Owners of private pools spend an hour a week brushing and vacuuming the floor by hand. They need a tracked pool cleaning robot that they can lower into the water, leave for one cycle, lift out with one hand and empty at the poolside. It has to loosen the film on tiles and liner, and collect leaves as well as fine sand. Nothing it has collected may fall back when it is lifted. It must sink and settle on its tracks without help.

Users range from children to pensioners, so emptying must need no tools. Many will pull the robot in by its cable, whatever the instructions say. Dealers must be able to change a damaged cable without disturbing any watertight joint but the plug's own.

The poolside supply and the floating cable already exist. The cable is round, 8 mm thick, with two cores and a moulded plug with an M16 x 1 coupling nut.

| Target or limit | Value |
|---|---|
| Yearly volume | 30,000 |
| Cost to make | at most 120 euros, without supply and cable |
| Pool | floor 8 x 4 m, depth to 4 m (IP68), chlorinated water to 35 °C, sun |
| Cycle | 90 minutes, several passes over each place, at least 0.2 m/s |
| Water cleaned | at least 14 m³/h with a clean filter |
| Finest dirt held | 0.15 mm |
| Dirt held | 0.8 kg |
| Supply | 29 V DC, at most 150 W in continuous running |
| Size, ready to run, without cable | at most 450 x 420 x 230 mm |
| Mass, dry, without cable | at most 7 kg |
| Lifting load | 120 N, straight up or 45° to the rear |
| Pull on the cable | 150 N |

# The design

## What the water asks

At 4 m the pressure is 39 kPa, so motors and electronics need a sealed room. The rest can flood, which keeps the robot small and lets it sink.

14 m³/h is 3.9 l/s. If the water leaves upward through a 65 mm outlet, it moves at 1.2 m/s and presses the robot down with 3.9 × 1.17 = 4.6 N. I aim for about 0.6 kg under water with some air still trapped, so some 10.5 N holds the tracks down. At a friction of 0.6, each side can pull about 3 N, or 4 N once the air is out and the robot weighs 0.9 kg.

## Four choices that set the layout

| Question | Chosen | Rejected, and why |
|---|---|---|
| Where do the motors sit? | One sealed box behind the filter, with two track motors, pump motor and board | A capsule for each motor: more lids to seal, and leads with plugs in the water |
| What turns the brush? | A pinion inside the right front wheel | Its own motor: one more motor, shaft seal and bridge, against the cost limit |
| Which pump? | Axial impeller under the top outlet | Straight-vaned radial wheel of the same 62 mm at 2,800 rpm: 3.9 kg/s × (9.1 m/s)² = 320 W |
| Which filter? | Coarse basket inside a fine one, lifted out from above | One fine basket: leaves lie on the fine cloth and choke it |

## Tracks and brush from two motors

Each gear motor is rated at 200 rpm and 0.9 N m. Its 13-tooth pinion drives a 48-tooth ring inside the rear wheel, module 1.5. That makes 3.3 N m, or about 3.1 after losses. Under load I count on 160 rpm, or 43 rpm at the wheel, which is 0.24 m/s.

Traction needs at most 4 N × 53 mm = 0.21 N m a side. I allow the brush 0.5 N m. Through its 18-tooth pinion that is 0.5 × 48/18 = 1.3 N m at the front wheel, carried there by the right track. The right motor therefore needs 1.5 of its 3.1 N m. A gyroscope on the board corrects the heading, since only one side carries the brush.

The brush turns 2.67 times as fast as the wheels. Its blades reach 0.9 mm below the tracks.

Wheel pins and pinion bushes sit in the same chassis moulding, so one tool sets the gear centres. The drive pinion floats on two flats of the output shaft. Its bush takes the tooth force and keeps it off the shaft seal. Side plates prop the outer ends of the wheel pins. The tracks are moulded 2% short and tension themselves, so there is no tensioner.

## Keeping the box dry

The lid's O-ring encloses about 124 x 197 mm. At 39 kPa the water presses the lid onto the box with 960 N, so the lid needs ribs, and its 12 screws mainly squeeze the O-ring. The 3 mm cord lies in a groove 2.3 mm deep, a squeeze of 23%. Each track shaft has one lip seal. The fast pump shaft has two, with grease between them.

## Moving and filtering the water

With a pitch of 36 mm at 2,800 rpm the impeller advances 1.68 m/s. Over its 28 cm² ring that is 17 m³/h without slip, so 82% of it must remain. I estimate 0.15 N m at the shaft, against a rating of 0.16.

Water enters through a nozzle with two heights, lifts a sprung flap and rises into the coarse basket. The flap shuts when the flow stops. The windows of the fine basket total about 0.042 m², so the water crosses them at 0.09 m/s. The cloths are 500 and 100 micron.

## Sinking upright, and coming out

Foam under the lid lifts with 1.6 N. Two 300 g steel weights sit low in the side plates. Lowered in level, the robot traps an estimated 0.3 l of air, much of it under the belly; with weights of 130 g it would sit light until it was tilted. The heavier ones add 2 × 170 g × 7/8 = 0.3 kg under water and make up for that. Vents in the deck and rear cover let air out, and three rubber flaps drain the tub.

A folding handle takes the lift. Each of its two 3 mm pins carries 60 N through two cheeks, under 5 MPa in shear. A cable pull goes through a strain relief bushing and an anchor into two screws in the deck, 75 N each if it is straight, and spares the plug. A slanting pull levers on the screws; that load is still to be worked out.

## Materials and processes at 30,000 a year

| Pieces | Material | Process and what it asks |
|---|---|---|
| Chassis, deck, frame, covers, lid, hinge arms, side plates and panels, handle | ASA, for sun | Injection moulding; walls mostly 2.2 to 2.5 mm, draft mostly 0.8° |
| Motor box and lid, seal carriers, impeller, cable anchor | PP-GF30, stiff and hardly swelling | Injection moulding; bearing seats bored |
| Baskets, grip, pump cowl | PP | Injection moulding; woven PP cloth is die cut and welded in |
| Wheels, rollers, pinions, brush axle, button, catch, plungers, intake flap | Acetal | Injection moulding; teeth drafted |
| Bushes | HDPE, against acetal | Injection moulding |
| Tracks, nozzle | TPU | Injection moulding; tracks as closed loops |
| Brush, its tube and adapters | TPE, PVC, ABS | Moulded; tube sawn from 50 mm pipe |
| Drain flaps | EPDM | Rubber moulding |
| Output shafts, weights | 316 stainless | Turned and ground; sawn |
| Motor plates | Galvanised steel | Stamped; they stay dry |
| Latch cradle | ABS | Injection moulding |
| Lid float | Closed-cell foam | Die cut |
| Springs | Stainless wire | Coiled or bent |
| Control board | FR4 | Soldered and varnished |

Motors, bearings, seals, pins, screws and plugs are bought.

## Leads, assembly and service

The cable's plug meets a potted inlet in the box lid. Inside, three two-way leads run to the motors. The supply's plug is three ways wide and fits no motor socket. No lead crosses a moving joint.

The motor unit is built, closed and air-tested by itself. Brush and motor unit go into the chassis, then drive pinions, wheels, tracks and side plates. The deck follows with baskets, lid and latch already fitted, then rear cover, frame, cable and handle.

To empty the robot, the owner presses the button and swings the lid through 105°. One grip lifts both baskets. A dealer changes the cable through the 30 mm hatch under its anchor, with the box shut.

## Check against the brief

| Target | Verdict |
|---|---|
| 30,000 a year | Served by moulding, stamping and snap fits |
| 120 euros | Not costed; the parts list must be priced before release; served by the shared brush drive, plain bushes and self-tensioning tracks |
| 4 m, IP68, 35 °C, chlorine, sun | To be tested, once the heating of the sealed box is worked out |
| 0.2 m/s; several passes in 90 min | 0.24 m/s by calculation; 0.21 m × 0.24 m/s × 5,400 s = 272 m², eight times the floor. Pattern to be tested |
| 14 m³/h | To be tested |
| 0.15 mm | The cloth holds 0.1 mm; but the baskets' seats have no seals, and gaps of 0.4 mm round the intake collar and under the lid's rib let such sand past. Missed as drawn: both need a sealing lip, then a test |
| 0.8 kg of dirt | Room for nearly 2 l; lifting to be tested |
| Film loosened, leaves and sand collected | To be tested on tiles and liner |
| Lifted out with one hand | Not shown: 64 N dry, to which the water still in the tub must be added |
| 150 W running | Met: 65 W pump + 2 × 24 W tracks = 113 W. Two jammed tracks draw 166 W in all until the controller stops them, after about a second |
| 450 x 420 x 230 mm | Met: 394 x 365 x 209, handle folded, with the cable's bushing |
| 7 kg | Met: the pieces add up to about 6.55 kg |
| 120 N lift, 150 N cable pull | To be tested on the whole load path |
| Sinks onto its tracks; no dirt falls back | To be tested |
| Emptying without tools; cable change with the box shut | Met, the second only if the cable comes with an anchor threaded on, as its 20 mm nut doesn't pass the 14 mm hole; the buyer is to be asked |

Weak spots:
- The pump motor has only about 6% of torque in hand, by estimate. This stays open: if the measured torque exceeds 0.16 N m, a stronger motor is needed.
- The brush height can't be adjusted for wear, and blades worn by 0.9 mm miss a flat floor. Also open: they need more reach or an adjustable seat.
- The wall between the wells of handle and cable anchor ends bluntly.

The trapped air is only an estimate, so before release the robot must settle from a level start in a test.

design.py (build123d, millimetres) builds the pieces and their assembly, and ends with product, the parts list, where each made piece names the folder of its shop programs. Its other words: bodies: what moves as one, the first standing still; joins: how the copies of a body hold; joints: a tree, each at 0 in the pose drawn; after: joints that move first; holds_by: the pair that keeps a setting, or hand, or load; stops: copies that meet at the end of a range; couples: gears, screws, belts and cables; followers: pushed along until they touch; rolls: how it runs on the floor; springs: their two ends; cables: drawn only; order: each copy with the way it comes from, and how far; show: about six seconds of the product at work; comes_out: pulls right out; along: threaded on before the wire is fixed; limbs: a latch, tab or flap that bends as part of its piece; carries: the load of its use; yearly: how many are made in a year; spec: the ratings, loads, sizes and flows of such a product; drives: what moves each axis. Part 1 of 4:

FILE: design.py
"""Tracked pool cleaning robot: two track drives, a lamella brush, an axial pump and a double filter basket."""

import functools
import math

from build123d import *

# x points forward (the brush end), y across, z up. The top slopes to the front; its pieces are drawn in u, y, w.

DRAFT = 0.8
WALL = 2.5
SKIN = 2.3  # wall of the covers
PILOT = {2.9: 2.3, 3.5: 2.8, 4.2: 3.3}  # cored holes for thread-forming screws
CLEAR = {2.9: 3.3, 3.5: 4, 4.2: 4.7}

# Tracks and wheels
AXLE_X, AXLE_Z = 138, 59
ROLLER_AT = (-94.5, 123.5)
BAND_R, BAND_T = 52, 3  # inside of the band on a wheel, and its thickness
ROLLER_R, ROLLER_Y, ROLLER_W, ROLLER_HUB = 10.2, 154, 17.5, 11.4
BAND_ROLLER_R = 13
TRACK_Y, TRACK_W = 149.5, 32
TRACK_STRETCH = 0.02  # it is moulded so much shorter than it runs, and pulls with about 40 N
LUGS, LUG_H, LUG_BASE, LUG_TIP, LUG_CHAMFER, LUG_PHASE = 43, 4, 10, 7, 1.5, 1.3
SIPE_W, SIPE_D, SIPE_AT = 1, 1, 1.5
TOOTH_H, TOOTH_BASE, TOOTH_TIP = 2.7, 5.4, 3.2
GUIDE_H, GUIDE_AT, GUIDE_W = 6, 22.5, 3  # tall teeth between wheel and side plate
WHEEL_Y, WHEEL_W, WHEEL_TEETH = 150.5, 21, 32
WEB_AT, HUB_D, END_PLAY, RUN, WHEEL_LAND, ROLLER_LAND = 13.5, 12, 0.4, 0.3, 16, 6
PIN_D, PIN_L, PIN_Y, PIN_PRESS, PIN_BOSS, PIN_SLOT = 8, 40, 140, 0.08, 12.6, 1.2  # axles of wheels and rollers, ISO 2338
PLATE_Y, PLATE_R, RIM_T, RIM_H = 175.5, 51.5, 1.2, 6
PANEL_R, PANEL_T, PANEL_Y = 49.8, 2.2, 180.3
POSTS = [(x, z) for x in (-76, 76) for z in (52, 88)]  # side plate screws
WEIGHT, WEIGHT_AT, WEIGHT_SEAT, WEIGHT_HOLES, WEIGHT_HOLE_D = (122, 20, 16), (22, 32.5), 7, (-40, 40), 5  # low and forward, so that it sinks onto its tracks
POST_Y, POST_D, POST_PLAY = 162, 10.5, 1.2  # the axles locate the plate, so its screws have play
PEG_D, PEG_L = 9.6, 7  # the panel's pegs in two of the posts
PANEL_HOOKS = [(-72, 19, -1), (0, 19, -1), (72, 19, -1), (-65, 118, 1), (0, 111, 1), (72, 103, 1)]  # x, z, barb up or down
HOOK_W, HOOK_T, BARB, BARB_RAMP, HOOK_REACH = 10, 1.6, 0.8, 0.6, 7

# Gears
MODULE, SHIFT, BACKLASH, FACE, DEDENDUM = 1.5, 0.35, 0.4, 12.5, 1.35
RING_TEETH, DRIVE_TEETH, BRUSH_TEETH = 48, 13, 18
DRIVE_ANGLE, BRUSH_ANGLE = 53, -50  # where the pinions lie inside the wheels
GEAR_Y = 149.5


def polar(centre, r, degrees):
    return (centre[0] + r * math.cos(math.radians(degrees)), centre[1] + r * math.sin(math.radians(degrees)))


REAR_AXLE, FRONT_AXLE = (-AXLE_X, AXLE_Z), (AXLE_X, AXLE_Z)
DRIVE_AT = polar(REAR_AXLE, MODULE * (RING_TEETH - DRIVE_TEETH) / 2, DRIVE_ANGLE)
BRUSH_AT = polar(FRONT_AXLE, MODULE * (RING_TEETH - BRUSH_TEETH) / 2, BRUSH_ANGLE)

# Brush
BRUSH_R, BRUSH_HALF, BLADES, BLADE_T, TABS, SLIT = 42.7, 105, 16, 1.5, 9, 3.5
TUBE_D, TUBE_WALL, SLEEVE_T = 50, 2, 2.5  # 50 mm PVC pipe
JOURNAL_D, BRUSH_HEX, SOCKET_Y, ADAPTER_END, ADAPTER_BOSS, BRUSH_GATE = 18, 13, 108, 119.5, -11, 4.7
SEAT_D, SEAT_END, BUSH_FLANGE, BUSH_KEY, BRUSH_FLOAT = 22, 133.5, 1.5, 4, 1
FLOOD_D, FLOOD_AT = 7, 15.5  # holes that let the air out of the tube

# Chassis
TOP_Z, SLOPE, SEAM_W = 150, 6.3, -3.5  # the sloping top, and the seam of chassis and frame below it
PLAN = (-184.5, 190.5, 174.5, 55, 760)  # rear, front, half width, corner radius, radius of the bowed ends
WAIST = (-181, 184, 146.5, 28, 760)
FLARE = [(0, -8.6), (0.28, -10), (0.56, -11.4), (0.8, -13), (0.95, -15.6), (1, -20)]  # from the lip to the waist: share of the way, height
BELLY_Z, RECESS_Z, RECESS_X = 25, 33, (19, 84)
ARCH, ARCH_DRAIN_X = ((112.5, 93.5), (200, 101)), 151.5  # the roof over the brush and its drain
BELLY = [(-200, 98, 0), (-134, BELLY_Z, 45), (RECESS_X[0] - 0.3, BELLY_Z, 0), (RECESS_X[0], RECESS_Z, 0), (RECESS_X[1], RECESS_Z, 0),
         (RECESS_X[1] + 0.3, BELLY_Z, 0), (94, BELLY_Z, 0), (*ARCH[0], 51), (*ARCH[1], 0), (200, 220, 0), (-200, 220, 0)]
DRUM_R, CHEEK_Y, CHEEK_OUT, DRUM_END, CHEEK_DRAFT = 47, 121.2, 123.3, 148.5, 0.6
POCKET, POCKET_Z, KEEL_Y, RIB_T = (-133, -16, 86), 31, 12.5, 1.6
NOTCH_X, NOTCH_Y, NOTCH_Z = (-100, -43), 100, 40
DRAIN_Y, DRAIN_PLUG_Y, DRAIN_PLUG_X, DRAIN_T = (109, 126), 133, 16, 1.5
GATE_MARK, GATE_D, GATE_DIMPLE = (3, 0), 5, 1.8  # the sprue is drilled off
BELLY_STEPS, BELLY_STEP_H, BELLY_STEP_Y, DRUM_SEAM_X = (-35, -20), 1.5, (89.5, 112), 87
BLISTER = [(-150, 0), (-82, 0), (-83.5, 135), (-106, 135), (-149, 90)]  # recess behind the rear wheel, from which the bosses of axles and pinion rise
DRIVE_SEAT_END, FRONT_RIBS = 147.5, ((90, 45.5), (180, 40), (270, 56))  # ribs of the front axle's boss: angle from the brush, length
INTAKE_X, INTAKE, COLLAR_Z, COLLAR_LIP = 51, (33, 138), 42, 3
DECK_SCREWS, DECK_BOSS = [(x, s * 158) for x in (-118, 5, 112) for s in (-1, 1)], 9.4
BOX_FEET, FOOT_D = [(x, y) for x in (-92, -54) for y in (-80, 80)], 9.5

# Intake nozzle
NOZZLE_Z, NOZZLE_T, NOZZLE_HALF, NOZZLE_LOW, NOZZLE_BLADE = 26, 2, 78, 6, 24.5
DUCT, DETENT_W, DETENT_H = (32, 136), 16, 0.85
NOZZLE_LIFT = RECESS_Z - NOZZLE_Z - NOZZLE_T

# Motor unit
BOX, BOX_CORNER, BOX_WALL, BOX_Z, BOX_FLOOR, FLANGE_T, FLANGE_W = (-143, -26, 95), 6, 3, 118, 37, 4.5, 13.5
CORD, GROOVE_AT, GROOVE_W, GROOVE_D = 3, 3.7, 3.8, 2.3
BOX_SCREW_AT, BOX_BOSS = 9.5, 12
BOX_SCREWS = [(x, y) for x in (BOX[0] - BOX_SCREW_AT, BOX[1] + BOX_SCREW_AT) for y in (-88, -30, 30, 88)] + \
             [(x, s * (BOX[2] + BOX_SCREW_AT)) for x in (-88, -45) for s in (-1, 1)]
GEARHEAD_Y, GEARHEAD_D, GEARHEAD_L, CAN_L, GEARHEAD_PCD, GEARHEAD_BOSS = 99, 36, 33, 57, 28, 22  # 36 mm planetary gear motor
MOTOR_SHAFT_D, MOTOR_SHAFT_L, MOTOR_FLAT, MOTOR_FLAT_L = 8, 20, 7, 15
MOUNT_D, MOUNT_FLATS, MOUNT_T, MOUNT_HOLE_D = 42, 39, 2, 3.2
CARRIER_AT, CARRIER_T, CARRIER_BOLT_R, CARRIER_BOLT_ANGLE, CARRIER_CORD = 10, 3, 30.5, 55, 2.5  # from the gearhead's face
CARRIER_SCREWS = [polar((0, 0), CARRIER_BOLT_R, a) for a in (CARRIER_BOLT_ANGLE, 180 - CARRIER_BOLT_ANGLE, 180 + CARRIER_BOLT_ANGLE, -CARRIER_BOLT_ANGLE)]
CORD_GROOVE, CORD_LEAD = 3.4, 1.8  # width of the O-ring's groove, and the lead-in before it
BEARING_AT, BEARING_BORE, BEARING_D, BEARING_W = 13, 15, 24, 5  # bearing 6802
BEARING_PRESS, SHOULDER_BORE = 0.08, 20
SEAL_AT, SEAL_D, SEAL_W = 19.5, 22, 7  # DIN 3760 shaft seals
SHAFT_D, SHAFT_START, SHAFT_END, SHAFT_TIP_D, SHAFT_FLATS, FLATS_AT, SHAFT_RAMP = 12, 3, 37.5, 11, 8, 28.5, 1.5  # each diameter passes freely through what sits on the next
COLLAR_D, COLLAR_END, SHOULDER_D, SET_SCREW_AT, SHAFT_BORE_END, SHAFT_TAP = 18, 12, 17, 8, 21.5, 11.6
PINION_SCREW_D, PINION_SCREW_L, PINION_PLAY = 5, 6, 0.25  # shoulder screw; the pinion runs in the chassis and floats on the shaft
PUMP_AT, PUMP_D, PUMP_L, PUMP_FLANGE, PUMP_BOLT, PUMP_FLANGE_T = (-66, 0), 60, 70, 62, 26, 3
IMPELLER_Z, IMPELLER_D, IMPELLER_H, IMPELLER_HUB, IMPELLER_BLADES, IMPELLER_PITCH = 139, 62, 18, 16, 3, 36
PUMP_SHAFT_END, OUTER_SEAL_D, GREASE = 152, 24, 1  # grease fills the room between the pump's two seals
COWL_Z, COWL_BOLT_R, COWL_TOP = 137, 43, 10
COWL_SCREWS = [polar(PUMP_AT, COWL_BOLT_R, a) for a in (90, 210, 330)]
INLET_AT, CABLE_D, CORE_D, TERMINAL_X = (-126, -78), 8, 2, 11.8
BOARD_AT, BOARD_SIZE, BOARD_T, BOARD_EDGE = (-67, 63, 56), (76, 56), 1.6, 4
BOARD_HOLES = [(i * (BOARD_SIZE[0] / 2 - BOARD_EDGE), j * (BOARD_SIZE[1] / 2 - BOARD_EDGE)) for i in (-1, 1) for j in (-1, 1)]
SOCKETS = [(x, -21.5) for x in (-23, -7, 7, 21)]  # on the board: supply, left drive, right drive, pump
SOCKET_PITCH, PLUG_H = 3.96, 16.5  # JST VH
SOCKET_SPANS = [k * SOCKET_PITCH for k in (2, 1, 1, 1)]  # between the pins: the supply's plug is three ways wide, and mates with no motor's socket

# Sealed two-pin inlet, the cable's plug, and the strain relief bushing for an 8 mm cord
INLET_D, INLET_TAIL, INLET_PANEL = 16, 7, 2  # M16 x 1.5 through the panel
INLET_FLANGE, INLET_FLANGE_T, INLET_RING, INLET_CORD, INLET_GROOVE = 23, 2.2, 17, 1.5, (2.1, 1.15)  # the flange seats on the panel, and its groove sets the O-ring's squeeze
INLET_HEX, INLET_COLLAR, INLET_H, INLET_BORE, INLET_PINS = 19, 5, 15, 11, 4  # above the panel
LOCKNUT_HEX, LOCKNUT_T = 22, 5
COUPLING_D, COUPLING_AT, COUPLING_TOP, CABLE_PLUG_H = 20, 7, 21, 36  # the plug's nut, M16 x 1, and its moulded back
RELIEF_HOLE = 14  # panel hole, diameter
RELIEF_FLATS = 12.6  # panel hole, across its two flats
RELIEF_PANEL = 3  # thickest panel; the thinnest is 0.8
RELIEF_HEAD = 17  # head, largest width
RELIEF_HEAD_T = 7.2  # head stands out from the panel
RELIEF_LENGTH = 18  # length in all
RELIEF_CORD_W = 8  # cord width
RELIEF_CORD_H = 8  # cord height; equal to the width if round

# Top: deck, frame, lid and covers
DECK_W, DECK_T, DECK_INSET, DECK_SKIRT, DECK_RIBS = 8, 2.4, 3, -2, -4
FRAME_H, FRAME_BAND, FRAME_GATE = 16, 28.5, (8, 1.6)
SHOULDER = [(SEAM_W + 0.1, 0, 55, 760), (3, 0.6, 57, 620), (8, 2.2, 60, 500), (12, 5.6, 58, 440), (14.8, 10, 53, 420), (16, 16, 44, 420)]  # height, inset, corner and bow radius
FRAME_HOOK_U, FRAME_HOOK_Y, FRAME_CATCH_W = (-67, 45, 90), 85, -2
DOME = [(29.6, 16), (32, 18.6), (38, 21.4), (46, 23.7), (55, 25.2), (65, 26)]  # inset from the outline, height
DOME_TOP = DOME[-1][1]
HINGE, LID_ANGLE, SPLIT_R, TRUNNION_D, TRUNNION_L = (-58, 6), 105, 43.2, 6, 5
ARM_Y, ARM_W, ARM_R, ARM_TOP, ARM_KEY, ARM_TOE, SPOKE = 110, 22, (44.2, 54), 15, 49, 70, 10
MOUTH = [(-3.4, -137, 5), (141, -137, 23), (141, 137, 23), (-3.4, 137, 5), (-3.4, 105, 40), (-14.5, 0, 450), (-3.4, -105, 40)]  # the outer basket's rim
TONGUE_U, TONGUE_T, TONGUE_HALF, TONGUE_END, WINDOW_W = 152.5, 2.8, 16, -7, 2.5
FLOAT, FLOAT_W, PANEL_SEAT, FLOAT_SCREWS = (20, 120, 93), 11, 16.5, [(72, -60), (72, 60)]
BUTTON_U, BUTTON, BUTTON_TOP, BUTTON_TRAVEL = 175, (16, 49), 17, 3.7
STEM_HALF = 21  # the button bears on the catch over nearly its whole width
CATCH_AT, CATCH_HALF, CATCH_PIN, LEVER_W, CATCH_SPRING_U = (156, -16), 17.5, 4, -7, 170
PLUNGERS, PLUNGER_D, PLUNGER_TOP, PLUNGER_FOOT, PLUNGER_FLANGE = [(151.5, -38), (151.5, 38)], 13.5, 10, -7.5, 16.5
PLUNGER_FLAT = 15.8  # across the flat that takes the gate
PLUNGER_TRAVEL = DECK_W - DECK_T - PLUNGER_FOOT - 2
CRADLE, CRADLE_W, CRADLE_SCREWS, CRADLE_SEAT = (140.5, 178, 66), -23, [(168, -57), (168, 57)], -6
SPRING_RIB_U, SPRING_RIB_HALF, SPRING_RIB_H = CATCH_SPRING_U - 6, 53, 9
OUTLET_U, OUTLET, OUTLET_W, GRILLE_D, CELL, CELL_WEB, GRILLE_H = -68, (73, 115), 15.2, 65, 11.8, 1.7, 5
LOCK_Y, LOCK_D, INSERT_D, INSERT_L = -46, 18, 6, 7
COVER_SCREWS = [(u, s * 153) for u in (-101, -35) for s in (-1, 1)] + [(-162, s * 50) for s in (-1, 1)]
EAR_W, EAR_H = 16, 4.4
LEDGE_RECESS = (46.5, 40, 18.3, 1)  # in the cover's front: half width at its top and at its floor, height of the floor, depth
GRIP_WELL, WELL_FLOOR = (-147, -111, 60), DECK_W + SKIN
HANDLE_AT, HANDLE_TILT, HANDLE_ANGLE = (-119.5, 29), 3.8, 105  # the bail's pivot, its droop when folded, and its swing
HANDLE_REACH, HANDLE_BACK, HANDLE_B, HANDLE_HALF, HANDLE_ARM_T, FORK_T, FORK_PLAY = 34, 52, 12, 55, 4.2, 3.4, 0.4
HANDLE_SCREWS = [(-120.5, s * 41) for s in (-1, 1)]
HATCH_D, ANCHOR_D, ANCHOR_W, ANCHOR_BOLT_R, ANCHOR_TURN = 30, 36, 24, 22.5, 110  # the cable's plug and its tube key pass through the hatch
WELL_GAP = 9  # the wall between the wells of handle and anchor ends bluntly, this far ahead of the anchor's centre
VENT_D, VENT_Y, WELL_VENT = 5, 118, (-142, 0)  # the air under deck and rear cover leaves by these as the robot sinks
DOME_VENTS, DECK_VENTS = [(-120, s * VENT_Y) for s in (-1, 1)], [(u, s * VENT_Y) for u in (-136, -114) for s in (-1, 1)]

# Baskets: floor height, then rear, front and half width at the floor, and the lean of those walls
OUTER = (36, (5, 85, 119), (3, 25.5, 6.5))
INNER = (41, (13, 79, 112), (2.5, 24, 4.5))
BASKET_WALL, INNER_W, MESH_T, MESH_LAND = 2, 8, 0.5, 5
FIN_Y, FIN_X, FIN_H, FIN_PLAY = 54, 62, 16, 0.5
LATCH_T, LATCH_Y, LATCH_BARB, LATCH_ROOT, LATCH_ANGLE = 2.6, 125.2, 1.1, 3.5, 5  # the side fins are spring legs that hook into the outer basket's windows
CHIMNEY, CHIMNEY_Z, FLAP_AT, FLAP_T, FLAP_RIBS, FLAP_ANGLE = (35, 140), 60, (74.5, 61.5), 1.6, 11, 70
CHIMNEY_LEAN, CHIMNEY_T, UPSTAND_Z, UPSTAND_PLAY = 11, 1.7, 54, 0.5  # the outer basket's upstand nests in the chimney
LUG_Y, LUG_T = 72.3, 3.2
COIL_Y, COIL_R, COIL_WIRE, COIL_PITCH, COIL_TURNS = -68.2, 2.5, 0.5, 0.6, 6  # the flap's torsion spring
COIL_LEG, COIL_LEG_ANGLE, COIL_PRELOAD = 11, 35, 40
HEEL_Y, HEEL = 38, (9, 8)  # the flap's stops
GRIP_Z, GRIP_B, GRIP_T, GRIP_FOOT = 144, 20, 2.8, (77, 89)

TOP = Pos(0, 0, TOP_Z) * Rot(0, SLOPE, 0)


def tan(degrees):
    return math.tan(math.radians(degrees))


def on_top(u, y, w):
    """A point of the sloping top, in the product's frame."""
    return tuple((TOP * Pos(u, y, w)).position)


def top_z(x, w):
    """Height over x of the sloping plane w."""
    return TOP_Z - x * tan(SLOPE) + w / math.cos(math.radians(SLOPE))


def side(sign, y, at=(0, 0), turn=0):
    """Frame for a piece on the right (-1) or left (1) side: its z points outward from y."""
    return Pos(at[0], sign * y, at[1]) * Rot(-90 * sign, 0, 0) * Rot(0, 0, -sign * turn)


# Outlines and drafted features

def contour(points, inset=0.0):
    """Closed outline through (x, y, corner radius), anticlockwise, moved inward by inset."""
    corners = []
    for a, b, c in zip(points[-1:] + points[:-1], points, points[1:] + points[:1]):
        come, go = (Vector(b[:2]) - Vector(a[:2])).normalized(), (Vector(c[:2]) - Vector(b[:2])).normalized()
        left = Vector(-come.Y - go.Y, come.X + go.X) / (1 + come.dot(go))
        hand, tip = math.copysign(1, come.cross(go).Z), Vector(b[:2]) + left * inset
        r = b[2] - hand * inset if len(b) > 2 and b[2] else 0
        reach = r * math.tan(math.acos(max(-1, min(1, come.dot(go)))) / 2)
        corners.append((tip - come * reach, tip + (left - left.normalized()) * hand * r, tip + go * reach, r))
    edges = []
    for (start, middle, end, r), following in zip(corners, corners[1:] + corners[:1]):
        edges += [Edge.make_three_point_arc(start, middle, end)] if r else []
        edges += [Edge.make_line(end, following[0])] if (end - following[0]).length > 1e-6 else []
    return Wire(edges)


def oblong(x0, x1, y0, y1, r=0):
    return [(x0, y0, r), (x1, y0, r), (x1, y1, r), (x0, y1, r)]


def centred(x, y, size, r=0):
    return oblong(x - size[0] / 2, x + size[0] / 2, y - size[1] / 2, y + size[1] / 2, r)


def bowed(sizes, inset=0.0, corner=None):
    """Outline from above: straight sides, bowed ends and round corners."""
    rear, front, half, r, bow = sizes[0] + inset, sizes[1] - inset, sizes[2] - inset, corner or sizes[3] - inset, sizes[4] - inset
    a = math.degrees(math.asin((half - r) / (bow - r)))
    edges, ends = [], []
    for tip, way in ((front, 0), (rear, 180)):
        centre = polar((tip, 0), -bow, way)
        first, second = polar(centre, bow - r, way - a), polar(centre, bow - r, way + a)
        edges.append([Edge.make_three_point_arc(*(polar(first, r, way - k) for k in (90, 45 + a / 2, a))),
                      Edge.make_three_point_arc(*(polar(centre, bow, way + k) for k in (-a, 0, a))),
                      Edge.make_three_point_arc(*(polar(second, r, way + k) for k in (a, 45 + a / 2, 90)))])
        ends.append((polar(first, r, way - 90), polar(second, r, way + 90)))
    return Wire([*edges[0], Edge.make_line(ends[0][1], ends[1][0]), *edges[1], Edge.make_line(ends[1][1], ends[0][0])])


def ruled(*wires):
    return Solid.make_loft(list(wires), ruled=True)


def prism(outline, z0, z1, inset=0.0, draft=DRAFT):
    """Drafted extrusion of points or of an outline function: full size at z0, smaller toward z1."""
    wire = outline if callable(outline) else functools.partial(contour, outline)
    if not draft:
        return Solid.extrude(Face(Pos(0, 0, z0) * wire(inset)), (0, 0, z1 - z0))
    return ruled(Pos(0, 0, z0) * wire(inset), Pos(0, 0, z1) * wire(inset + abs(z1 - z0) * tan(draft)))


def slab(x0, x1, y0, y1, z0, z1):
    return Solid.make_box(abs(x1 - x0), abs(y1 - y0), abs(z1 - z0), Plane((min(x0, x1), min(y0, y1), min(z0, z1))))


def post(d, z0, z1, at=(0, 0), draft=DRAFT):
    """Drafted boss or core pin: diameter d at z0, smaller toward z1."""
    plane, h = Plane((*at, z0), x_dir=(1, 0, 0), z_dir=(0, 0, z1 - z0)), abs(z1 - z0)
    return Solid.make_cone(d / 2, d / 2 - h * tan(draft), h, plane) if draft else Solid.make_cylinder(d / 2, h, plane)


def lead_in(d, z, at=(0, 0)):
    """Chamfer at the mouth of a bore that opens upward at z."""
    return post(d + 1, z, z - 1, at, 30)


def rib(a, b, t, z0, z1, draft=DRAFT):
    """Drafted rib from a to b, t thick at z0."""
    length, angle = math.dist(a, b), math.degrees(math.atan2(b[1] - a[1], b[0] - a[0]))
    return Pos(*a) * Rot(0, 0, angle) * prism(oblong(0, length, -t / 2, t / 2), z0, z1, draft=draft)


def turned(points):
    """Solid of revolution about z from (radius, z) points."""
    return Solid.revolve(Face(Wire.make_polygon([(r, 0, z) for r, z in points])), 360, Axis.Z)


def across(points, y0, y1, inset=0.0, draft=0.0):
    """An x, z outline drawn out from y0 to y1."""
    return Rot(90, 0, 0) * prism(points, -y0, -y1, inset, draft)


def under(w):
    """All that lies below the sloping plane w."""
    return TOP * slab(-400, 400, -400, 400, w - 400, w)


def flatted(d, flats, both=True):
    """Outline function of a shaft with one flat or two."""
    def wire(inset):
        r, x = d / 2 - inset, (flats / 2 if both else flats - d / 2) - inset
        y = math.sqrt(r * r - x * x)
        if not both:
            return Wire([Edge.make_line((x, -y), (x, y)), Edge.make_three_point_arc((x, y), (-r, 0), (x, -y))])
        return Wire([Edge.make_line((x, -y), (x, y)), Edge.make_three_point_arc((x, y), (0, r), (-x, y)),
                     Edge.make_line((-x, y), (-x, -y)), Edge.make_three_point_arc((-x, -y), (0, -r), (x, -y))])
    return wire


def hexagon(flats, at=(0, 0), turn=0):
    return [polar(at, flats / math.sqrt(3), turn + 60 * k) for k in range(6)]


def involute(teeth, tip, root, backlash):
    """Outline of a 20 degree involute gear with a tooth on +x; tip and root in modules from the shifted pitch circle."""
    pitch = MODULE * teeth / 2
    base, outer, inner = pitch * math.cos(math.radians(20)), pitch + MODULE * (SHIFT + tip), pitch + MODULE * (SHIFT - root)
    roll = lambda r: math.degrees(math.sqrt(max(r * r - base * base, 0)) / base - math.acos(min(base / r, 1)))
    half = lambda r: math.degrees((math.pi * MODULE / 2 + 2 * SHIFT * MODULE * tan(20) - backlash) / 2 / pitch) + roll(pitch) - roll(r)
    low, step, edges = max(base, inner), 360 / teeth, []
    radii = [low + (outer - low) * k / 4 for k in range(5)]
    for a in (k * step for k in range(teeth)):
        at = lambda r, turn: polar((0, 0), r, a + turn)
        edges += [Edge.make_line(at(inner, -half(low)), at(low, -half(low)))] if low > inner else []
        edges += [Edge.make_spline([Vector(at(r, -half(r))) for r in radii]),
                  Edge.make_three_point_arc(at(outer, -half(outer)), at(outer, 0), at(outer, half(outer))),
                  Edge.make_spline([Vector(at(r, half(r))) for r in radii[::-1]])]
        edges += [Edge.make_line(at(low, half(low)), at(inner, half(low)))] if low > inner else []
        edges += [Edge.make_three_point_arc(at(inner, half(low)), at(inner, step / 2), at(inner, step - half(low)))]
    return Wire(edges)


def gear(teeth, tip, root, backlash, width):
    """A gear from z = 0 to width, drafted toward its top."""
    lean = width * tan(0.55)
    return ruled(involute(teeth, tip, root, backlash), Pos(0, 0, width) * involute(teeth, tip - lean / MODULE, root + lean / MODULE, backlash + 2 * lean / math.cos(math.radians(20))))


def hook(length):
    """Snap hook that hangs from z = 0; its barb points to +y and catches at z = -length, on a ramp that lets go under a firm pull."""
    lean = tan(DRAFT)
    profile = [(-HOOK_T, 1), (-HOOK_T + 0.2 + length * lean, -length - 3.5), (0.1, -length - 3.5), (BARB + length * lean, -length - BARB_RAMP - 0.3),
               (BARB + length * lean, -length - BARB_RAMP + 0.1), (length * lean, 0.1 - length), (-lean, 1)]
    blade = Plane.YZ.offset(-HOOK_W) * prism(profile, 0, 2 * HOOK_W, draft=0)
    return blade & prism(centred(0, 0, (HOOK_W, 12)), 1, -length - 4)


# Track sides: x and y of these pieces are the robot's x and z, and z points outward

PULLEYS = [(FRONT_AXLE, BAND_R), (ROLLER_AT, BAND_ROLLER_R), (REAR_AXLE, BAND_R)]
LEAVES = [math.degrees(math.atan2(b[1] - a[1], b[0] - a[0]) % math.tau - math.acos((ra - rb) / math.dist(a, b)))
          for (a, ra), (b, rb) in zip(PULLEYS, PULLEYS[1:])] + [270]
WRAPS = list(zip([-90] + LEAVES, LEAVES))  # where the band meets and leaves each pulley


def loop(inset=0.0, pulleys=PULLEYS):
    """The inside of the band, moved inward by inset."""
    arcs = [[polar(c, r - inset, a) for a in (a0, (a0 + a1) / 2, a1)] for (c, r), (a0, a1) in zip(pulleys, WRAPS)]
    return Wire([edge for arc, after in zip(arcs, arcs[1:] + arcs[:1]) for edge in (Edge.make_three_point_arc(*arc), Edge.make_line(arc[2], after[0]))])


PITCH = (loop().length - math.tau * BAND_R) / (2 * LUGS - WHEEL_TEETH)
PITCH_LINE = WHEEL_TEETH * PITCH / math.tau - BAND_R


def on_band(k, pulleys=PULLEYS):
    """Tooth k: its place on the inside of the band, and the direction outward."""
    length = loop(-PITCH_LINE, pulleys).length
    s = (k * length / (2 * LUGS) + LUG_PHASE - pulleys[0][0][0]) % length
    for (c, r), (a0, a1), (c2, r2) in zip(pulleys, WRAPS, pulleys[1:] + pulleys[:1]):
        arc, start = math.radians(a1 - a0) * (r + PITCH_LINE), polar(c, r, a1)
        if s <= arc:
            return polar(c, r, a := a0 + (a1 - a0) * s / arc), a
        s, run = s - arc, math.dist(start, polar(c2, r2, a1))
        if s <= run:
            return polar(start, s, a1 + 90), a1
        s -= run


FRONT_TURN, REAR_TURN = (next(a for _, a in map(on_band, range(2 * LUGS)) if a0 + 1 < a < a1 - 1) for a0, a1 in (WRAPS[0], WRAPS[2]))
DRIVE_TURN = DRIVE_ANGLE + (REAR_TURN - DRIVE_ANGLE) * RING_TEETH / DRIVE_TEETH
BRUSH_TURN = BRUSH_ANGLE + (FRONT_TURN - BRUSH_ANGLE) * RING_TEETH / BRUSH_TEETH


def track(pulleys):
    """A band round three pulleys, with teeth inside and a lug outside every second one."""
    tip, places = BAND_T + LUG_H, [Location(*on_band(k, pulleys)) for k in range(2 * LUGS)]
    with BuildPart() as lug:
        add(prism([(1, -LUG_BASE / 2 - 0.7), (tip, -LUG_TIP / 2), (tip, LUG_TIP / 2), (1, LUG_BASE / 2 + 0.7)], 0, TRACK_W, draft=0))
        chamfer(lug.faces().sort_by(Axis.X)[-1].edges().filter_by(Axis.Y), LUG_CHAMFER)
        with Locations(*[(tip, y, TRACK_W / 2) for y in (-SIPE_AT, SIPE_AT)]):
            Box(2 * SIPE_D, SIPE_W, TRACK_W, mode=Mode.SUBTRACT)
    with BuildPart() as tooth:
        add(prism([(-TOOTH_H, -TOOTH_TIP / 2), (0.5, -TOOTH_BASE / 2 - 0.2), (0.5, TOOTH_BASE / 2 + 0.2), (-TOOTH_H, TOOTH_TIP / 2)], 0, GUIDE_AT + GUIDE_W, draft=0))
        add(prism([(-GUIDE_H, -TOOTH_TIP / 3), (-TOOTH_H, -TOOTH_TIP / 2), (-TOOTH_H, TOOTH_TIP / 2), (-GUIDE_H, TOOTH_TIP / 3)], GUIDE_AT, GUIDE_AT + GUIDE_W, draft=0))
    with BuildPart() as band:
        extrude(Face(loop(-BAND_T, pulleys), [loop(0, pulleys)]), TRACK_W, dir=(0, 0, 1))
        add([place * lug.part for place in places[::2]] + [place * tooth.part for place in places])
    return band.part


# As moulded the track is shorter than its run, and bends no tighter at the peak than on the wheels.
# It is moulded near its running outline, not as a round ring
PEAK_AT = polar(ROLLER_AT, (BAND_ROLLER_R - BAND_R) / math.cos(math.radians(WRAPS[1][1] - WRAPS[1][0]) / 2), sum(WRAPS[1]) / 2)
SHORTENING = TRACK_STRETCH * loop().length / (loop().length - math.tau * BAND_R)  # of the straight runs
FREE_PULLEYS = [((x - SHORTENING * x, z - SHORTENING * (z - AXLE_Z)), BAND_R) for x, z in (FRONT_AXLE, PEAK_AT, REAR_AXLE)]


@functools.cache
def make_track_right():
    return track(PULLEYS)  # stretched over wheels and roller


def make_track_left():
    return mirror(make_track_right(), Plane.XZ)


PINS, HUB_L = (REAR_AXLE, FRONT_AXLE, ROLLER_AT), PLATE_Y - END_PLAY - WHEEL_Y


def hub_bore(land):
    """The running bore of a wheel or roller: a straight land in the middle, and flared ends."""
    r, flare = PIN_D / 2 + 0.12, (HUB_L - land) / 2
    mouth = r + flare * tan(DRAFT)
    return turned([(0, 0), (mouth + 0.4, 0), (mouth - 0.7 * tan(DRAFT), 0.7), (r, flare), (r, HUB_L - flare), (mouth, HUB_L), (0, HUB_L)])


def make_wheel():
    root, step, half = BAND_R - TOOTH_H - 0.3, 360 / WHEEL_TEETH, math.degrees(1 / BAND_R)
    teeth = [polar((0, 0), r, (k + 0.5) * step + half * w) for k in range(WHEEL_TEETH) for r, w in ((root, -2.9), (BAND_R - 0.05, -1.7), (BAND_R - 0.05, 1.7), (root, 2.9))]
    rim, ring = root - 2, MODULE * (RING_TEETH / 2 + 3.4)
    with BuildPart() as wheel:
        add(prism(teeth, 0, WHEEL_W, draft=0.55))
        add([turned([(ring - 0.2, 0), (ring, WEB_AT), (rim - 0.2, WEB_AT), (rim, 0)]), post(2 * rim, WHEEL_W, WEB_AT + WALL),
             gear(RING_TEETH, DEDENDUM + 0.05, 0.95, -BACKLASH / 2, WEB_AT)], mode=Mode.SUBTRACT)
        add([post(HUB_D + 0.3, WEB_AT + 1, 0, draft=0.55), post(HUB_D + 1, WEB_AT + 1, HUB_L)])
        with PolarLocations(0, 8):
            add(rib((HUB_D / 2 - 0.5, 0), (rim + 0.6, 0), RIB_T, WEB_AT + 1, WHEEL_W - 1))
        add(hub_bore(WHEEL_LAND), mode=Mode.SUBTRACT)
    return wheel.part


ROLLER_WEB = ROLLER_Y - WHEEL_Y + ROLLER_W / 2 + 1


def make_guide_roller():
    start, end = ROLLER_Y - WHEEL_Y, ROLLER_Y - WHEEL_Y + ROLLER_W
    with BuildPart() as roller:
        add(post(2 * ROLLER_R, end, start, draft=0.55))
        add([post(2 * ROLLER_R - 3.6, start, ROLLER_WEB - 2), post(2 * ROLLER_R - 3.4, end, ROLLER_WEB)], mode=Mode.SUBTRACT)
        add([post(ROLLER_HUB, ROLLER_WEB - 1, z, draft=0.55) for z in (0, HUB_L)])
        add(hub_bore(ROLLER_LAND), mode=Mode.SUBTRACT)
    return roller.part


PANEL_BACK = PANEL_Y - PLATE_Y
WEIGHT_SCREWS = [(WEIGHT_AT[0] + x, WEIGHT_AT[1]) for x in WEIGHT_HOLES]


def hook_place(x, z, way):
    return Pos(x, z) * Rot(0, 0, 90 - 90 * way)


def pin_eyes():
    """The plate's eyes for the axles: round at the rear, and slotted away from the track's pull for front wheel and roller."""
    d = PIN_D + 0.15
    return [centred(*REAR_AXLE, (d, d), d / 2), centred(AXLE_X + PIN_SLOT / 2, AXLE_Z, (d + PIN_SLOT, d), d / 2), centred(*ROLLER_AT, (d + PIN_SLOT, d), d / 2)]


@functools.cache
def make_side_plate_right():
    deep, edge = POST_Y - PLATE_Y, BAND_R - PLATE_R
    with BuildPart() as plate:
        add(prism(loop, 0, RIM_H, edge))
        add(prism(loop, RIM_H, WALL, edge + RIM_T), mode=Mode.SUBTRACT)
        add([rib((-AXLE_X - 44, z), (AXLE_X + 44, z), RIB_T, 1, PANEL_BACK) for z in (AXLE_Z - 16, AXLE_Z + 16)])
        add([rib((x, 11), (x, 106), RIB_T, 1, PANEL_BACK) for x in (-AXLE_X, -100, -33, 33, 100, AXLE_X)])
        add([prism(eye, 1, PANEL_BACK, -2.2) for eye in pin_eyes()] + [post(PEG_D + 5.2, 0, deep, at) for at in POSTS] + [post(8.6, 0, -WEIGHT_SEAT, at) for at in WEIGHT_SCREWS])
        add([rib((-x, z), (x, z), 1.9, 0, deep + 3) for x, z in POSTS if x > 0])
        add([hook_place(*h) * rib((-7, 1.4), (7, 1.4), 2, 0, -HOOK_REACH) for h in PANEL_HOOKS])
        add([prism(eye, 0, PANEL_BACK, draft=0) for eye in pin_eyes()] + [prism(eye, 0, 0.7, -0.4, 35) for eye in pin_eyes()], mode=Mode.SUBTRACT)
        add([post(PEG_D + 0.3, WALL, deep + WALL, at) for at in POSTS] + [post(CLEAR[4.2] + POST_PLAY, deep, deep + WALL, at, 0) for at in POSTS]
            + [post(PILOT[4.2] + 0.15, -WEIGHT_SEAT, WALL, at, 0.55) for at in WEIGHT_SCREWS] + [hook_place(*h) * slab(-5.5, 5.5, -3, 0.4, 0, WALL) for h in PANEL_HOOKS], mode=Mode.SUBTRACT)
    return plate.part


def make_side_plate_left():
    return mirror(make_side_plate_right(), Plane.XZ)


def make_trim_weight():
    with BuildPart() as weight:
        with BuildSketch():
            Rectangle(*WEIGHT[:2])
            with Locations(*[(x, 0) for x in WEIGHT_HOLES]):
                Circle(WEIGHT_HOLE_D / 2, mode=Mode.SUBTRACT)
        extrude(amount=-WEIGHT[2])
    return weight.part


@functools.cache
def make_side_panel_right():
    with BuildPart() as panel:
        add(prism(loop, 0, PANEL_T, BAND_R - PANEL_R, 3))
        fillet(panel.faces().sort_by(Axis.Z)[-1].edges(), 1)
        with Locations(*[hook_place(*h) for h in PANEL_HOOKS]):
            add(hook(PANEL_BACK + HOOK_REACH + 0.05))
        round_at, (x, z) = POSTS[1], POSTS[3]  # a round peg locates it, and a blade keeps it from turning
        add([post(PEG_D + 0.1, 0, -PEG_L, round_at), rib((x, z - PEG_D / 2 + 0.25), (x, z + PEG_D / 2 - 0.25), RIB_T, 0, -PEG_L)])
        add(post(PEG_D - 2.7, -PEG_L, 0, round_at), mode=Mode.SUBTRACT)
    return panel.part


def make_side_panel_left():
    return mirror(make_side_panel_right(), Plane.XZ)


def make_drive_pinion():
    start, end = GEARHEAD_Y + FLATS_AT + END_PLAY - GEAR_Y, GEARHEAD_Y + SHAFT_END + PINION_PLAY - GEAR_Y
    seat = end + PINION_SCREW_L - 2 * PINION_PLAY
    with BuildPart() as pinion:
        add([gear(DRIVE_TEETH, 0.9, DEDENDUM - 0.05, BACKLASH / 2, FACE), post(JOURNAL_D, 0, end + 1, draft=0.55), post(SHAFT_TIP_D + 4.8, end + 1, start, draft=0.55)])
        add([prism(flatted(SHAFT_TIP_D, SHAFT_FLATS), start, end, -PINION_PLAY, 0.55), prism(flatted(SHAFT_TIP_D, SHAFT_FLATS), start, start + 0.8, -PINION_PLAY - 0.5, 35),
             post(12.4, FACE, end + 3)], mode=Mode.SUBTRACT)
        add(post(8.6, end + 2, seat))
        add(post(PINION_SCREW_D + 3 * PINION_PLAY, end, seat, draft=0), mode=Mode.SUBTRACT)
    return pinion.part


# Brush: z runs along its axis

def make_brush():
    core, tab, lean = TUBE_D / 2 + SLEEVE_T, 2 * BRUSH_HALF / TABS, 0.3
    rows = []
    for stagger in (0, 0.5):
        with BuildPart() as row:
            add(prism([(core - 1, -BLADE_T / 2 - lean), (BRUSH_R, -BLADE_T / 2 + lean), (BRUSH_R, BLADE_T / 2 - lean), (core - 1, BLADE_T / 2 + lean)], -BRUSH_HALF, BRUSH_HALF, draft=0))
            with Locations(*[(core + 2, 0, (k - stagger) * tab - BRUSH_HALF) for k in range(1, TABS + (stagger > 0))]):
                Box(BRUSH_R, 4, SLIT, align=(Align.MIN, Align.CENTER, Align.CENTER), mode=Mode.SUBTRACT)
        rows.append(row.part)
    with BuildPart() as brush:
        Cylinder(core, 2 * BRUSH_HALF)
        add([Rot(0, 0, (k + 0.5) * 360 / BLADES) * rows[k % 2] for k in range(BLADES)])
        Cylinder(TUBE_D / 2 * 0.978, 2 * BRUSH_HALF, mode=Mode.SUBTRACT)  # stretched over the tube
    return brush.part


def make_brush_tube():
    with BuildPart() as tube:
        with BuildSketch():
            Circle(TUBE_D / 2)
            Circle(TUBE_D / 2 - TUBE_WALL, mode=Mode.SUBTRACT)
        extrude(amount=BRUSH_HALF, both=True)
    return tube.part


def make_brush_adapter():
    bore, floor, end = TUBE_D - 2 * TUBE_WALL, SOCKET_Y - BRUSH_HALF, ADAPTER_END - BRUSH_HALF
    with BuildPart() as adapter:
        add([post(TUBE_D + 2 * SLEEVE_T, 0, 2.6, draft=0), post(bore - 0.04, 0, -14, draft=0.55), post(20.5, 2, end)])
        add(post(bore - 5, -14, floor - WALL), mode=Mode.SUBTRACT)
        add(post(8.6, 1, ADAPTER_BOSS))
        add([prism(hexagon(BRUSH_HEX + 0.35), end, floor, draft=0.55), post(PILOT[4.2] + 0.15, floor, ADAPTER_BOSS, draft=0.55)], mode=Mode.SUBTRACT)
        add(turned([(BRUSH_GATE - 1.5, floor), (BRUSH_GATE - 1.3, floor - 0.6), (BRUSH_GATE + 1.3, floor - 0.6), (BRUSH_GATE + 1.5, floor)]), mode=Mode.SUBTRACT)  # room for the pinion's gate mark
        with PolarLocations(FLOOD_AT, 3):
            add(post(FLOOD_D, floor, floor - WALL), mode=Mode.SUBTRACT)
    return adapter.part


AXLE_COLLAR = SEAT_END + BUSH_FLANGE + BRUSH_FLOAT - SOCKET_Y


def brush_journal(end):
    """Hexagon and journal that both brush axles have, hollow for the screw up to end."""
    shoulder = ADAPTER_END + 0.2 - SOCKET_Y
    outside = [prism(hexagon(BRUSH_HEX + 0.2), shoulder, 0, draft=0.55), post(JOURNAL_D, AXLE_COLLAR, shoulder, draft=0.55)]
    inside = [post(CLEAR[4.2], 0, WALL, draft=0), post(9, shoulder + WALL, WALL), post(JOURNAL_D - 5, end, shoulder + WALL)]
    return outside, inside


def make_brush_pinion():
    back = GEAR_Y - SOCKET_Y
    outside, inside = brush_journal(back + FACE)
    with BuildPart() as pinion:
        add([Pos(0, 0, back) * gear(BRUSH_TEETH, 0.95, DEDENDUM - 0.05, BACKLASH / 2, FACE), *outside, post(JOURNAL_D + 4, back, AXLE_COLLAR)])
        add([*inside, post(JOURNAL_D - 1, back + FACE, AXLE_COLLAR + WALL), post(MODULE * (BRUSH_TEETH - 5), back + FACE, back + WALL)], mode=Mode.SUBTRACT)
    return pinion.part


def make_brush_axle():
    outside, inside = brush_journal(AXLE_COLLAR + WALL)
    with BuildPart() as axle:
        add([*outside, post(JOURNAL_D + 6, AXLE_COLLAR, AXLE_COLLAR + WALL, draft=0)])
        add(inside, mode=Mode.SUBTRACT)
    return axle.part


def make_brush_bush():
    length = SEAT_END - CHEEK_Y
    with BuildPart() as bush:
        add([post(SEAT_D + 5, 0, BUSH_FLANGE, draft=0), post(SEAT_D + 0.08, 0, -length, draft=0.55)])
        add(post(JOURNAL_D + RUN, BUSH_FLANGE, -length, draft=0.55), mode=Mode.SUBTRACT)
        add(slab(SEAT_D / 2 + 0.3, SEAT_D, -BUSH_KEY / 2 - 0.15, BUSH_KEY / 2 + 0.15, 0, BUSH_FLANGE), mode=Mode.SUBTRACT)  # keyway for the lug on the chassis
    return bush.part


# Chassis and what hangs under it

def level(w):
    """The seam's plane, moved straight up or down to the height w."""
    return Pos(0, 0, w - SEAM_W) * TOP * Pos(0, 0, SEAM_W)


def hull(wall=0.0):
    """The tub's skin, or with wall the room inside it."""
    drop, crown = 160, 0.8 * (not wall)
    flare = [level(w + 0.9 * wall * (1 - f ** 3)) * bowed([a + (b - a) * f for a, b in zip(PLAN, WAIST)], wall + 0.15 * (1 - f)) for f, w in FLARE]
    lip, foot = level(SEAM_W + 2 * bool(wall)) * bowed(PLAN, wall), level(FLARE[-1][1] - drop) * bowed(WAIST, wall + drop * tan(DRAFT))
    bands = (ruled(lip, flare[0]), Solid.make_loft(flare), ruled(flare[-1], foot))
    tub = Solid(Shell([Face(lip), Face(foot), *(face for band in bands for face in band.faces() if len(face.edges()) == 4)]))
    rows = ((-180, crown), (1 - CHEEK_Y, 0), (CHEEK_Y - 1, 0), (180, crown)) if crown else ((-180, 0), (180, 0))
    return tub & ruled(*(Plane.XZ.offset(y) * contour(BELLY, wall + inset) for y, inset in rows))


def beyond_cheek(sign):
    """All that lies outside the inner face of one cheek."""
    face = [(CHEEK_Y + 20 * tan(CHEEK_DRAFT), -20), (260, -20), (260, 230), (CHEEK_Y - 230 * tan(CHEEK_DRAFT), 230)]
    return Plane.YZ.offset(-260) * prism([(sign * y, z) for y, z in face][::sign], 0, 520, draft=0)


def notch(sign, wall=0.0):
    """The drain recess in one drum and the belly beside it."""
    x0, x1, top = NOTCH_X[0] - wall - 1, NOTCH_X[1] + wall + 1, NOTCH_Z + wall + 0.6
    body = across(oblong(x0, x1, -30, top, 3 + wall), sign * 160, sign * (NOTCH_Y - wall - 2), draft=DRAFT)
    return body & prism(centred(DRAIN_X, sign * 160, (200, 2 * (160 - NOTCH_Y + wall + 0.6))), 0, top + 1, draft=1)


def roof_z(y):
    return NOTCH_Z + 0.6 - (160 - y) * tan(DRAFT)


DRAIN_X = sum(NOTCH_X) / 2
POCKET_OUTLINE = oblong(*POCKET[:2], -POCKET[2], POCKET[2], 1)
DUCT_OUTLINE = centred(INTAKE_X, 0, DUCT, 3)
ARCH_SLOPE = math.degrees(math.atan2(ARCH[1][1] - ARCH[0][1], ARCH[1][0] - ARCH[0][0]))
ARCH_DRAIN = Pos(ARCH_DRAIN_X, 0, ARCH[0][1] + (ARCH_DRAIN_X - ARCH[0][0]) * tan(ARCH_SLOPE)) * Rot(0, -ARCH_SLOPE, 0) * Rot(0, 0, 90)


def arch_drain():
    """Holes of the front drain, which lies lowest when the robot hangs from its handle."""
    holes = [prism(oblong(*sorted((k * 1.5, k * 21)), *(y - DRAIN_PLUG_Y for y in DRAIN_Y), 1), 0, WALL, draft=6) for k in (-1, 1)]
    return [ARCH_DRAIN * hole for hole in holes + [post(4.5, 0, WALL, (k * DRAIN_PLUG_X, 0), 6) for k in (-1, 1)]]


def belly_steps(wall=0.0):
    """The shallow steps in the belly beside the intake, or with wall their backs."""
    return [prism(oblong(x, RECESS_X[0] + 3, *sorted(s * y for y in BELLY_STEP_Y)), BELLY_Z + k * BELLY_STEP_H + wall - 0.5, BELLY_Z + (k + 1) * BELLY_STEP_H + wall, k - wall, 30)
            for k, x in enumerate(BELLY_STEPS) for s in (-1, 1)]


def both_sides(shapes):
    """Features of the right side, and their mirror images."""
    return [*shapes, *(shape.mirror(Plane.XZ) for shape in shapes)]


def blister():
    """The recess behind the right rear wheel; it keeps clear of the belly and of the drain's roof."""
    mouth, floor = -WHEEL_Y, -PIN_Y
    over_drain = across(oblong(NOTCH_X[0] - WALL - 1.5, 0, -10, NOTCH_Z + WALL + 1), floor, mouth, draft=DRAFT)
    return (across(BLISTER, mouth, floor, draft=DRAFT) & across(BELLY, mouth, floor, WALL + 0.3, DRAFT)) - over_drain


def blister_back():
    face = [(-160, 0), (WALL + 0.9 - PIN_Y, 0), (WALL + 0.9 - PIN_Y - 150 * tan(CHEEK_DRAFT), 150), (-160, 150)]
    return across(BLISTER, -WHEEL_Y, 5 - PIN_Y, -WALL) & Plane.YZ.offset(-200) * prism(face, 0, 200, draft=0)


def side_bosses():
    """What stands out of the right side: bosses of the axles with their ribs, keyed seats of the two bushes, posts of the side plate."""
    top, waist, roots = WHEEL_Y - END_PLAY, WAIST[2] - 2, (PIN_Y - 1, CHEEK_OUT - 1, PIN_Y - 1)
    bosses = [post(PIN_BOSS + 2 * (top - root) * tan(DRAFT), root, top, at) for at, root in zip(PINS, roots)] + [post(POST_D, waist - 2, POST_Y, at) for at in POSTS]
    for (x, z), root, end in ((BRUSH_AT, CHEEK_OUT - 1, SEAT_END), (DRIVE_AT, PIN_Y - 1, DRIVE_SEAT_END)):
        bosses += [post(SEAT_D + 5.4, root, end, (x, z)), prism(oblong(x + SEAT_D / 2 + 0.6, x + SEAT_D / 2 + 2.3, z - BUSH_KEY / 2, z + BUSH_KEY / 2), end - 0.5, end + BUSH_FLANGE - 0.3)]
    ties = [((BLISTER[0][0], AXLE_Z), (BLISTER[1][0], AXLE_Z)), (REAR_AXLE, DRIVE_AT), (DRIVE_AT, ROLLER_AT), (ROLLER_AT, (ROLLER_AT[0], BLISTER[2][1] + 1))]
    bosses += [rib(a, b, 1.9, PIN_Y - 1, waist) for a, b in ties] + [rib(FRONT_AXLE, BRUSH_AT, 2.1, CHEEK_OUT - 1, SEAT_END - 0.5)]
    bosses += [rib(FRONT_AXLE, polar(FRONT_AXLE, length, BRUSH_ANGLE + a), 2.2, CHEEK_OUT - 1, waist) for a, length in FRONT_RIBS]
    return [side(-1, 0) * boss for boss in bosses]

def side_bores():
    """The holes in those bosses."""
    top = WHEEL_Y - END_PLAY
    bores = [piece for at in PINS for piece in (post(PIN_D - PIN_PRESS, top, PIN_Y, at, 0), lead_in(PIN_D - PIN_PRESS, top, at))] + [post(PIN_D - 1.2, PIN_Y, CHEEK_OUT + 0.5, FRONT_AXLE)]
    bores += [post(SEAT_D, SEAT_END, CHEEK_Y - 3, BRUSH_AT, 0.55), post(SEAT_D, DRIVE_SEAT_END, PIN_Y - 5, DRIVE_AT, 0.55)] + [post(PILOT[4.2] + 0.15, POST_Y, POST_Y - 13, at, 0.55) for at in POSTS]
    return [side(-1, 0) * bore for bore in bores]


def pilot_rings(places, d, z0, z1):
    """Rings with a lead-in that locate two pegs of diameter d: one is round, the other has play toward it."""
    eyes = [centred(*at, (d, d + play), d / 2) for at, play in zip(places, (0, PIN_SLOT))]
    return [prism(eye, z0 + math.copysign(0.5, z0 - z1), z1, -2.2) - prism(eye, z0 + math.copysign(0.5, z0 - z1), z1, draft=-10) for eye in eyes]


@functools.cache
def make_chassis():
    drum = oblong(-AXLE_X - DRUM_R, AXLE_X + DRUM_R, AXLE_Z - DRUM_R, AXLE_Z + DRUM_R, DRUM_R)
    rear, front, half = POCKET
    skin, room, recesses, carriers = hull(), hull(WALL), both_sides([blister()]), both_sides(side_bosses())
    room -= [prism(POCKET_OUTLINE, 10, POCKET_Z + WALL, -WALL - 0.3), notch(-1, WALL), notch(1, WALL), *both_sides([blister_back()]), *belly_steps(WALL)]
    bosses = [post(DECK_BOSS, top_z(x, -14), top_z(x, 12), (x, y)) & under(DECK_W - DECK_T) for x, y in DECK_SCREWS]
    with BuildPart() as pocket:
        add(prism(POCKET_OUTLINE, 10, POCKET_Z, -0.3))
        add([rib((rear - 2, y), (front + 2, y), RIB_T, POCKET_Z + 1, BELLY_Z) for y in (-KEEL_Y, KEEL_Y)]
            + [rib((rear - 1, s * (half + 1.5)), (front + 1, -s * (half + 1.5)), RIB_T, POCKET_Z + 1, BELLY_Z) for s in (-1, 1)], mode=Mode.SUBTRACT)
    with BuildPart() as chassis:
        add(skin)
        for s in (-1, 1):
            add((across(drum, s * (CHEEK_Y - 3), s * DRUM_END, draft=DRAFT) & beyond_cheek(s)) - across(drum, s * DRUM_END, s * CHEEK_OUT, WALL, DRAFT))
        add(recesses, mode=Mode.SUBTRACT)
        add(carriers)
        add(room - bosses, mode=Mode.SUBTRACT)
        add([pocket.part, notch(-1), notch(1), *belly_steps()], mode=Mode.SUBTRACT)
        add([prism(centred(INTAKE_X, 0, INTAKE, 3), RECESS_Z + 1, COLLAR_Z, -2), *pilot_rings(BOX_FEET[:2], FOOT_D - 0.1, POCKET_Z + WALL, POCKET_Z + 2 * WALL)])
        add([boss - under(SEAM_W - 3) for boss in bosses] + [post(14, BELLY_Z + WALL - 0.5, BELLY_Z + WALL + 1.2, GATE_MARK, 65)])
        holes = [prism(centred(INTAKE_X, 0, INTAKE, 3), RECESS_Z - 1, COLLAR_Z - COLLAR_LIP, -0.15), prism(DUCT_OUTLINE, COLLAR_Z - COLLAR_LIP, COLLAR_Z + 1, -0.05), *arch_drain()]
        holes += [post(PILOT[4.2] + 0.15, top_z(x, 7), top_z(x, -7), (x, y), 0.55) for x, y in DECK_SCREWS]
        holes += [post(CLEAR[4.2], POCKET_Z, POCKET_Z + WALL, at, 0) for at in BOX_FEET] + both_sides(side_bores())
        holes += [turned([(4, BELLY_Z - 1), (4, BELLY_Z), (4.4, BELLY_Z + 0.5), (5.2, BELLY_Z + 0.5), (5.6, BELLY_Z), (5.6, BELLY_Z - 1)]).moved(Pos(*GATE_MARK)),
                  turned([(0, BELLY_Z), (GATE_DIMPLE * tan(59), BELLY_Z), (0, BELLY_Z + GATE_DIMPLE)]).moved(Pos(*GATE_MARK))]
        for s in (-1, 1):
            holes += [across(centred(DRUM_SEAM_X, AXLE_Z - DRUM_R, (1.4, 1.8)), s * DRUM_END, s * (CHEEK_Y - 1), draft=0.55)]
            holes += [slab(DRAIN_X + k * 1.5, DRAIN_X + k * 21, s * DRAIN_Y[0], s * DRAIN_Y[1], NOTCH_Z - 2, NOTCH_Z + 4) for k in (-1, 1)]
            holes += [post(4, NOTCH_Z - 2, NOTCH_Z + 4, (DRAIN_X + k * DRAIN_PLUG_X, s * DRAIN_PLUG_Y), 0) for k in (-1, 1)]
        add(holes, mode=Mode.SUBTRACT)
    return chassis.part


def make_drain_flap():
    with BuildPart() as flap:
        add(prism(oblong(-24, 24, DRAIN_Y[0] - DRAIN_PLUG_Y - 4, 5, 3), 0, -DRAIN_T, draft=0))
        with Locations((-DRAIN_PLUG_X, 0), (DRAIN_PLUG_X, 0)):
            add(turned([(0, 0), (2.03, 0), (2.03, WALL + 0.05), (2.6, WALL + 0.05), (2.6, WALL + 0.6), (1.2, WALL + 3.5), (0, WALL + 3.5)]))  # pull-through plugs
    return flap.part


def make_intake_nozzle():
    duct, (x0, x1), top = DUCT_OUTLINE, (RECESS_X[0] + 1.5, RECESS_X[1] - 1.5), NOZZLE_Z + NOZZLE_T
    root, tip, z = DUCT[1] / 2 - 0.6, DUCT[1] / 2 + DETENT_H, COLLAR_Z - COLLAR_LIP - 1.05
    tooth = [(root, z - 0.1 - (tip - root)), (tip, z - 0.1), (tip, z + 0.1), (root, z + 0.1 + (tip - root))]
    with BuildPart() as nozzle:
        add(slab(x0, x1, -NOZZLE_HALF, NOZZLE_HALF, NOZZLE_Z, top))
        add([rib((x0, y), (x1, y), 2.2, NOZZLE_Z, NOZZLE_LOW) for y in (1.1 - NOZZLE_HALF, NOZZLE_HALF - 1.1)])
        add([rib((x, 3.6 - NOZZLE_HALF), (x, NOZZLE_HALF - 3.6), 1.9, NOZZLE_Z, NOZZLE_LOW) for x in (INTAKE_X - NOZZLE_BLADE, INTAKE_X + NOZZLE_BLADE)])
        add([rib((x, -90), (x, 90), 1.6, NOZZLE_LOW, NOZZLE_Z - 3) for x in (x0 + (x1 - x0) / 3, x1 - (x1 - x0) / 3)], mode=Mode.SUBTRACT)  # slits in the skirts
        add(prism(duct, top, COLLAR_Z, 0.1))
        add(prism(duct, COLLAR_Z, COLLAR_Z + 2, -DETENT_H, 30))  # bead that stops it on the collar
        add([post(3, top, COLLAR_Z, (INTAKE_X + s * (DUCT[0] / 2 - 1.1), y)) for s in (-1, 1) for y in (-45, 45)])  # ribs that take up the play
        for s in (-1, 1):  # detents: under the collar's lip when it is down, on the lip when it is up
            add(Plane.YZ.offset(INTAKE_X - DETENT_W / 2) * prism([(s * y, h) for y, h in tooth][::s], 0, DETENT_W, draft=0))
        add(prism(duct, NOZZLE_Z, COLLAR_Z + 2, 2), mode=Mode.SUBTRACT)
    return nozzle.part


# Sealed motor unit

BOX_OUTLINE = oblong(*BOX[:2], -BOX[2], BOX[2], BOX_CORNER)
FOOT_Z, CORD_BORE = POCKET_Z + WALL, MOUNT_D + 1.6 * CARRIER_CORD


def box_body(wall):
    """The motor box from outside (0) or the room in it; its rear edge follows the belly."""
    profile = [(-175, BOX_FLOOR + 43), (BOX[0] + 11, BOX_FLOOR), (0, BOX_FLOOR), (0, 140), (-175, 140)]
    return prism(BOX_OUTLINE, BOX_Z, BOX_FLOOR - 1, wall - BOX_WALL) & across(profile, -120, 120, wall)


@functools.cache
def make_motor_box():
    floor, seat, mouth = BOX_FLOOR + BOX_WALL, GEARHEAD_Y, GEARHEAD_Y + CARRIER_AT
    board = [(BOARD_AT[0] + x, BOARD_AT[1] + y) for x, y in BOARD_HOLES]
    with BuildPart() as box:
        add([box_body(0), prism(BOX_OUTLINE, BOX_Z, BOX_Z - FLANGE_T, -FLANGE_W)])
        add([post(7.4, BOX_Z - 1, BOX_Z - BOX_BOSS, at) for at in BOX_SCREWS] + [post(FOOT_D, BOX_FLOOR + 1, FOOT_Z, at) for at in BOX_FEET])
        for s in (-1, 1):
            add([side(s, 0, DRIVE_AT) * piece for piece in (post(MOUNT_D + 8.6, BOX[2] - 0.5, mouth), *(post(8, BOX[2] - 0.5, mouth, at) for at in CARRIER_SCREWS),
                                                           *(rib((x * 0.7, y * 0.7), (x, y), 2.2, BOX[2], mouth - 1) for x, y in CARRIER_SCREWS))])
        add([box_body(BOX_WALL), prism(BOX_OUTLINE, BOX_Z, BOX_Z - GROOVE_D, -GROOVE_AT - GROOVE_W / 2, 0) - prism(BOX_OUTLINE, BOX_Z, BOX_Z - GROOVE_D, GROOVE_W / 2 - GROOVE_AT, 0)], mode=Mode.SUBTRACT)
        add([post(FOOT_D, floor - 1, FOOT_Z + 17.5, at) for at in BOX_FEET] + [post(6.6, floor - 1, BOARD_AT[2], at) for at in board])
        add([rib((BOX[0] + 8, y), (BOX[1] - 0.5, y), 2.2, floor - 1, floor + 7) for y in (-62, -36, 62)])  # floor ribs against the water's pressure
        holes = [post(PILOT[3.5] + 0.15, BOX_Z, BOX_Z - BOX_BOSS, at, 0.55) for at in BOX_SCREWS] + [post(PILOT[4.2] + 0.15, FOOT_Z, FOOT_Z + 15, at, 0.55) for at in BOX_FEET]
        holes += [post(PILOT[2.9] + 0.15, BOARD_AT[2], floor + 1, at, 0.55) for at in board]
        for s in (-1, 1):
            holes += [side(s, 0, DRIVE_AT) * piece for piece in (
                post(GEARHEAD_D + 0.8, seat, BOX[2] - 3), prism(flatted(MOUNT_D, MOUNT_FLATS), seat + MOUNT_T - 0.2, seat, -0.15, 0), post(MOUNT_D + 0.5, mouth, seat + MOUNT_T - 0.2),
                post(CORD_BORE, mouth, mouth - CORD_LEAD - CORD_GROOVE, draft=0), post(CORD_BORE + 2 * CORD_LEAD * tan(20), mouth, mouth - CORD_LEAD - 0.2, draft=20),
                *(post(PILOT[3.5] + 0.15, mouth, mouth - 11.3, at, 0.55) for at in CARRIER_SCREWS))]
        add(holes, mode=Mode.SUBTRACT)
    return box.part


PUMP_SCREWS = [(PUMP_AT[0] + i * PUMP_BOLT, PUMP_AT[1] + j * PUMP_BOLT) for i in (-1, 1) for j in (-1, 1)]
LID_Z = BOX_Z + BOX_WALL
OUTER_SEAL_Z = LID_Z + SEAL_W + GREASE
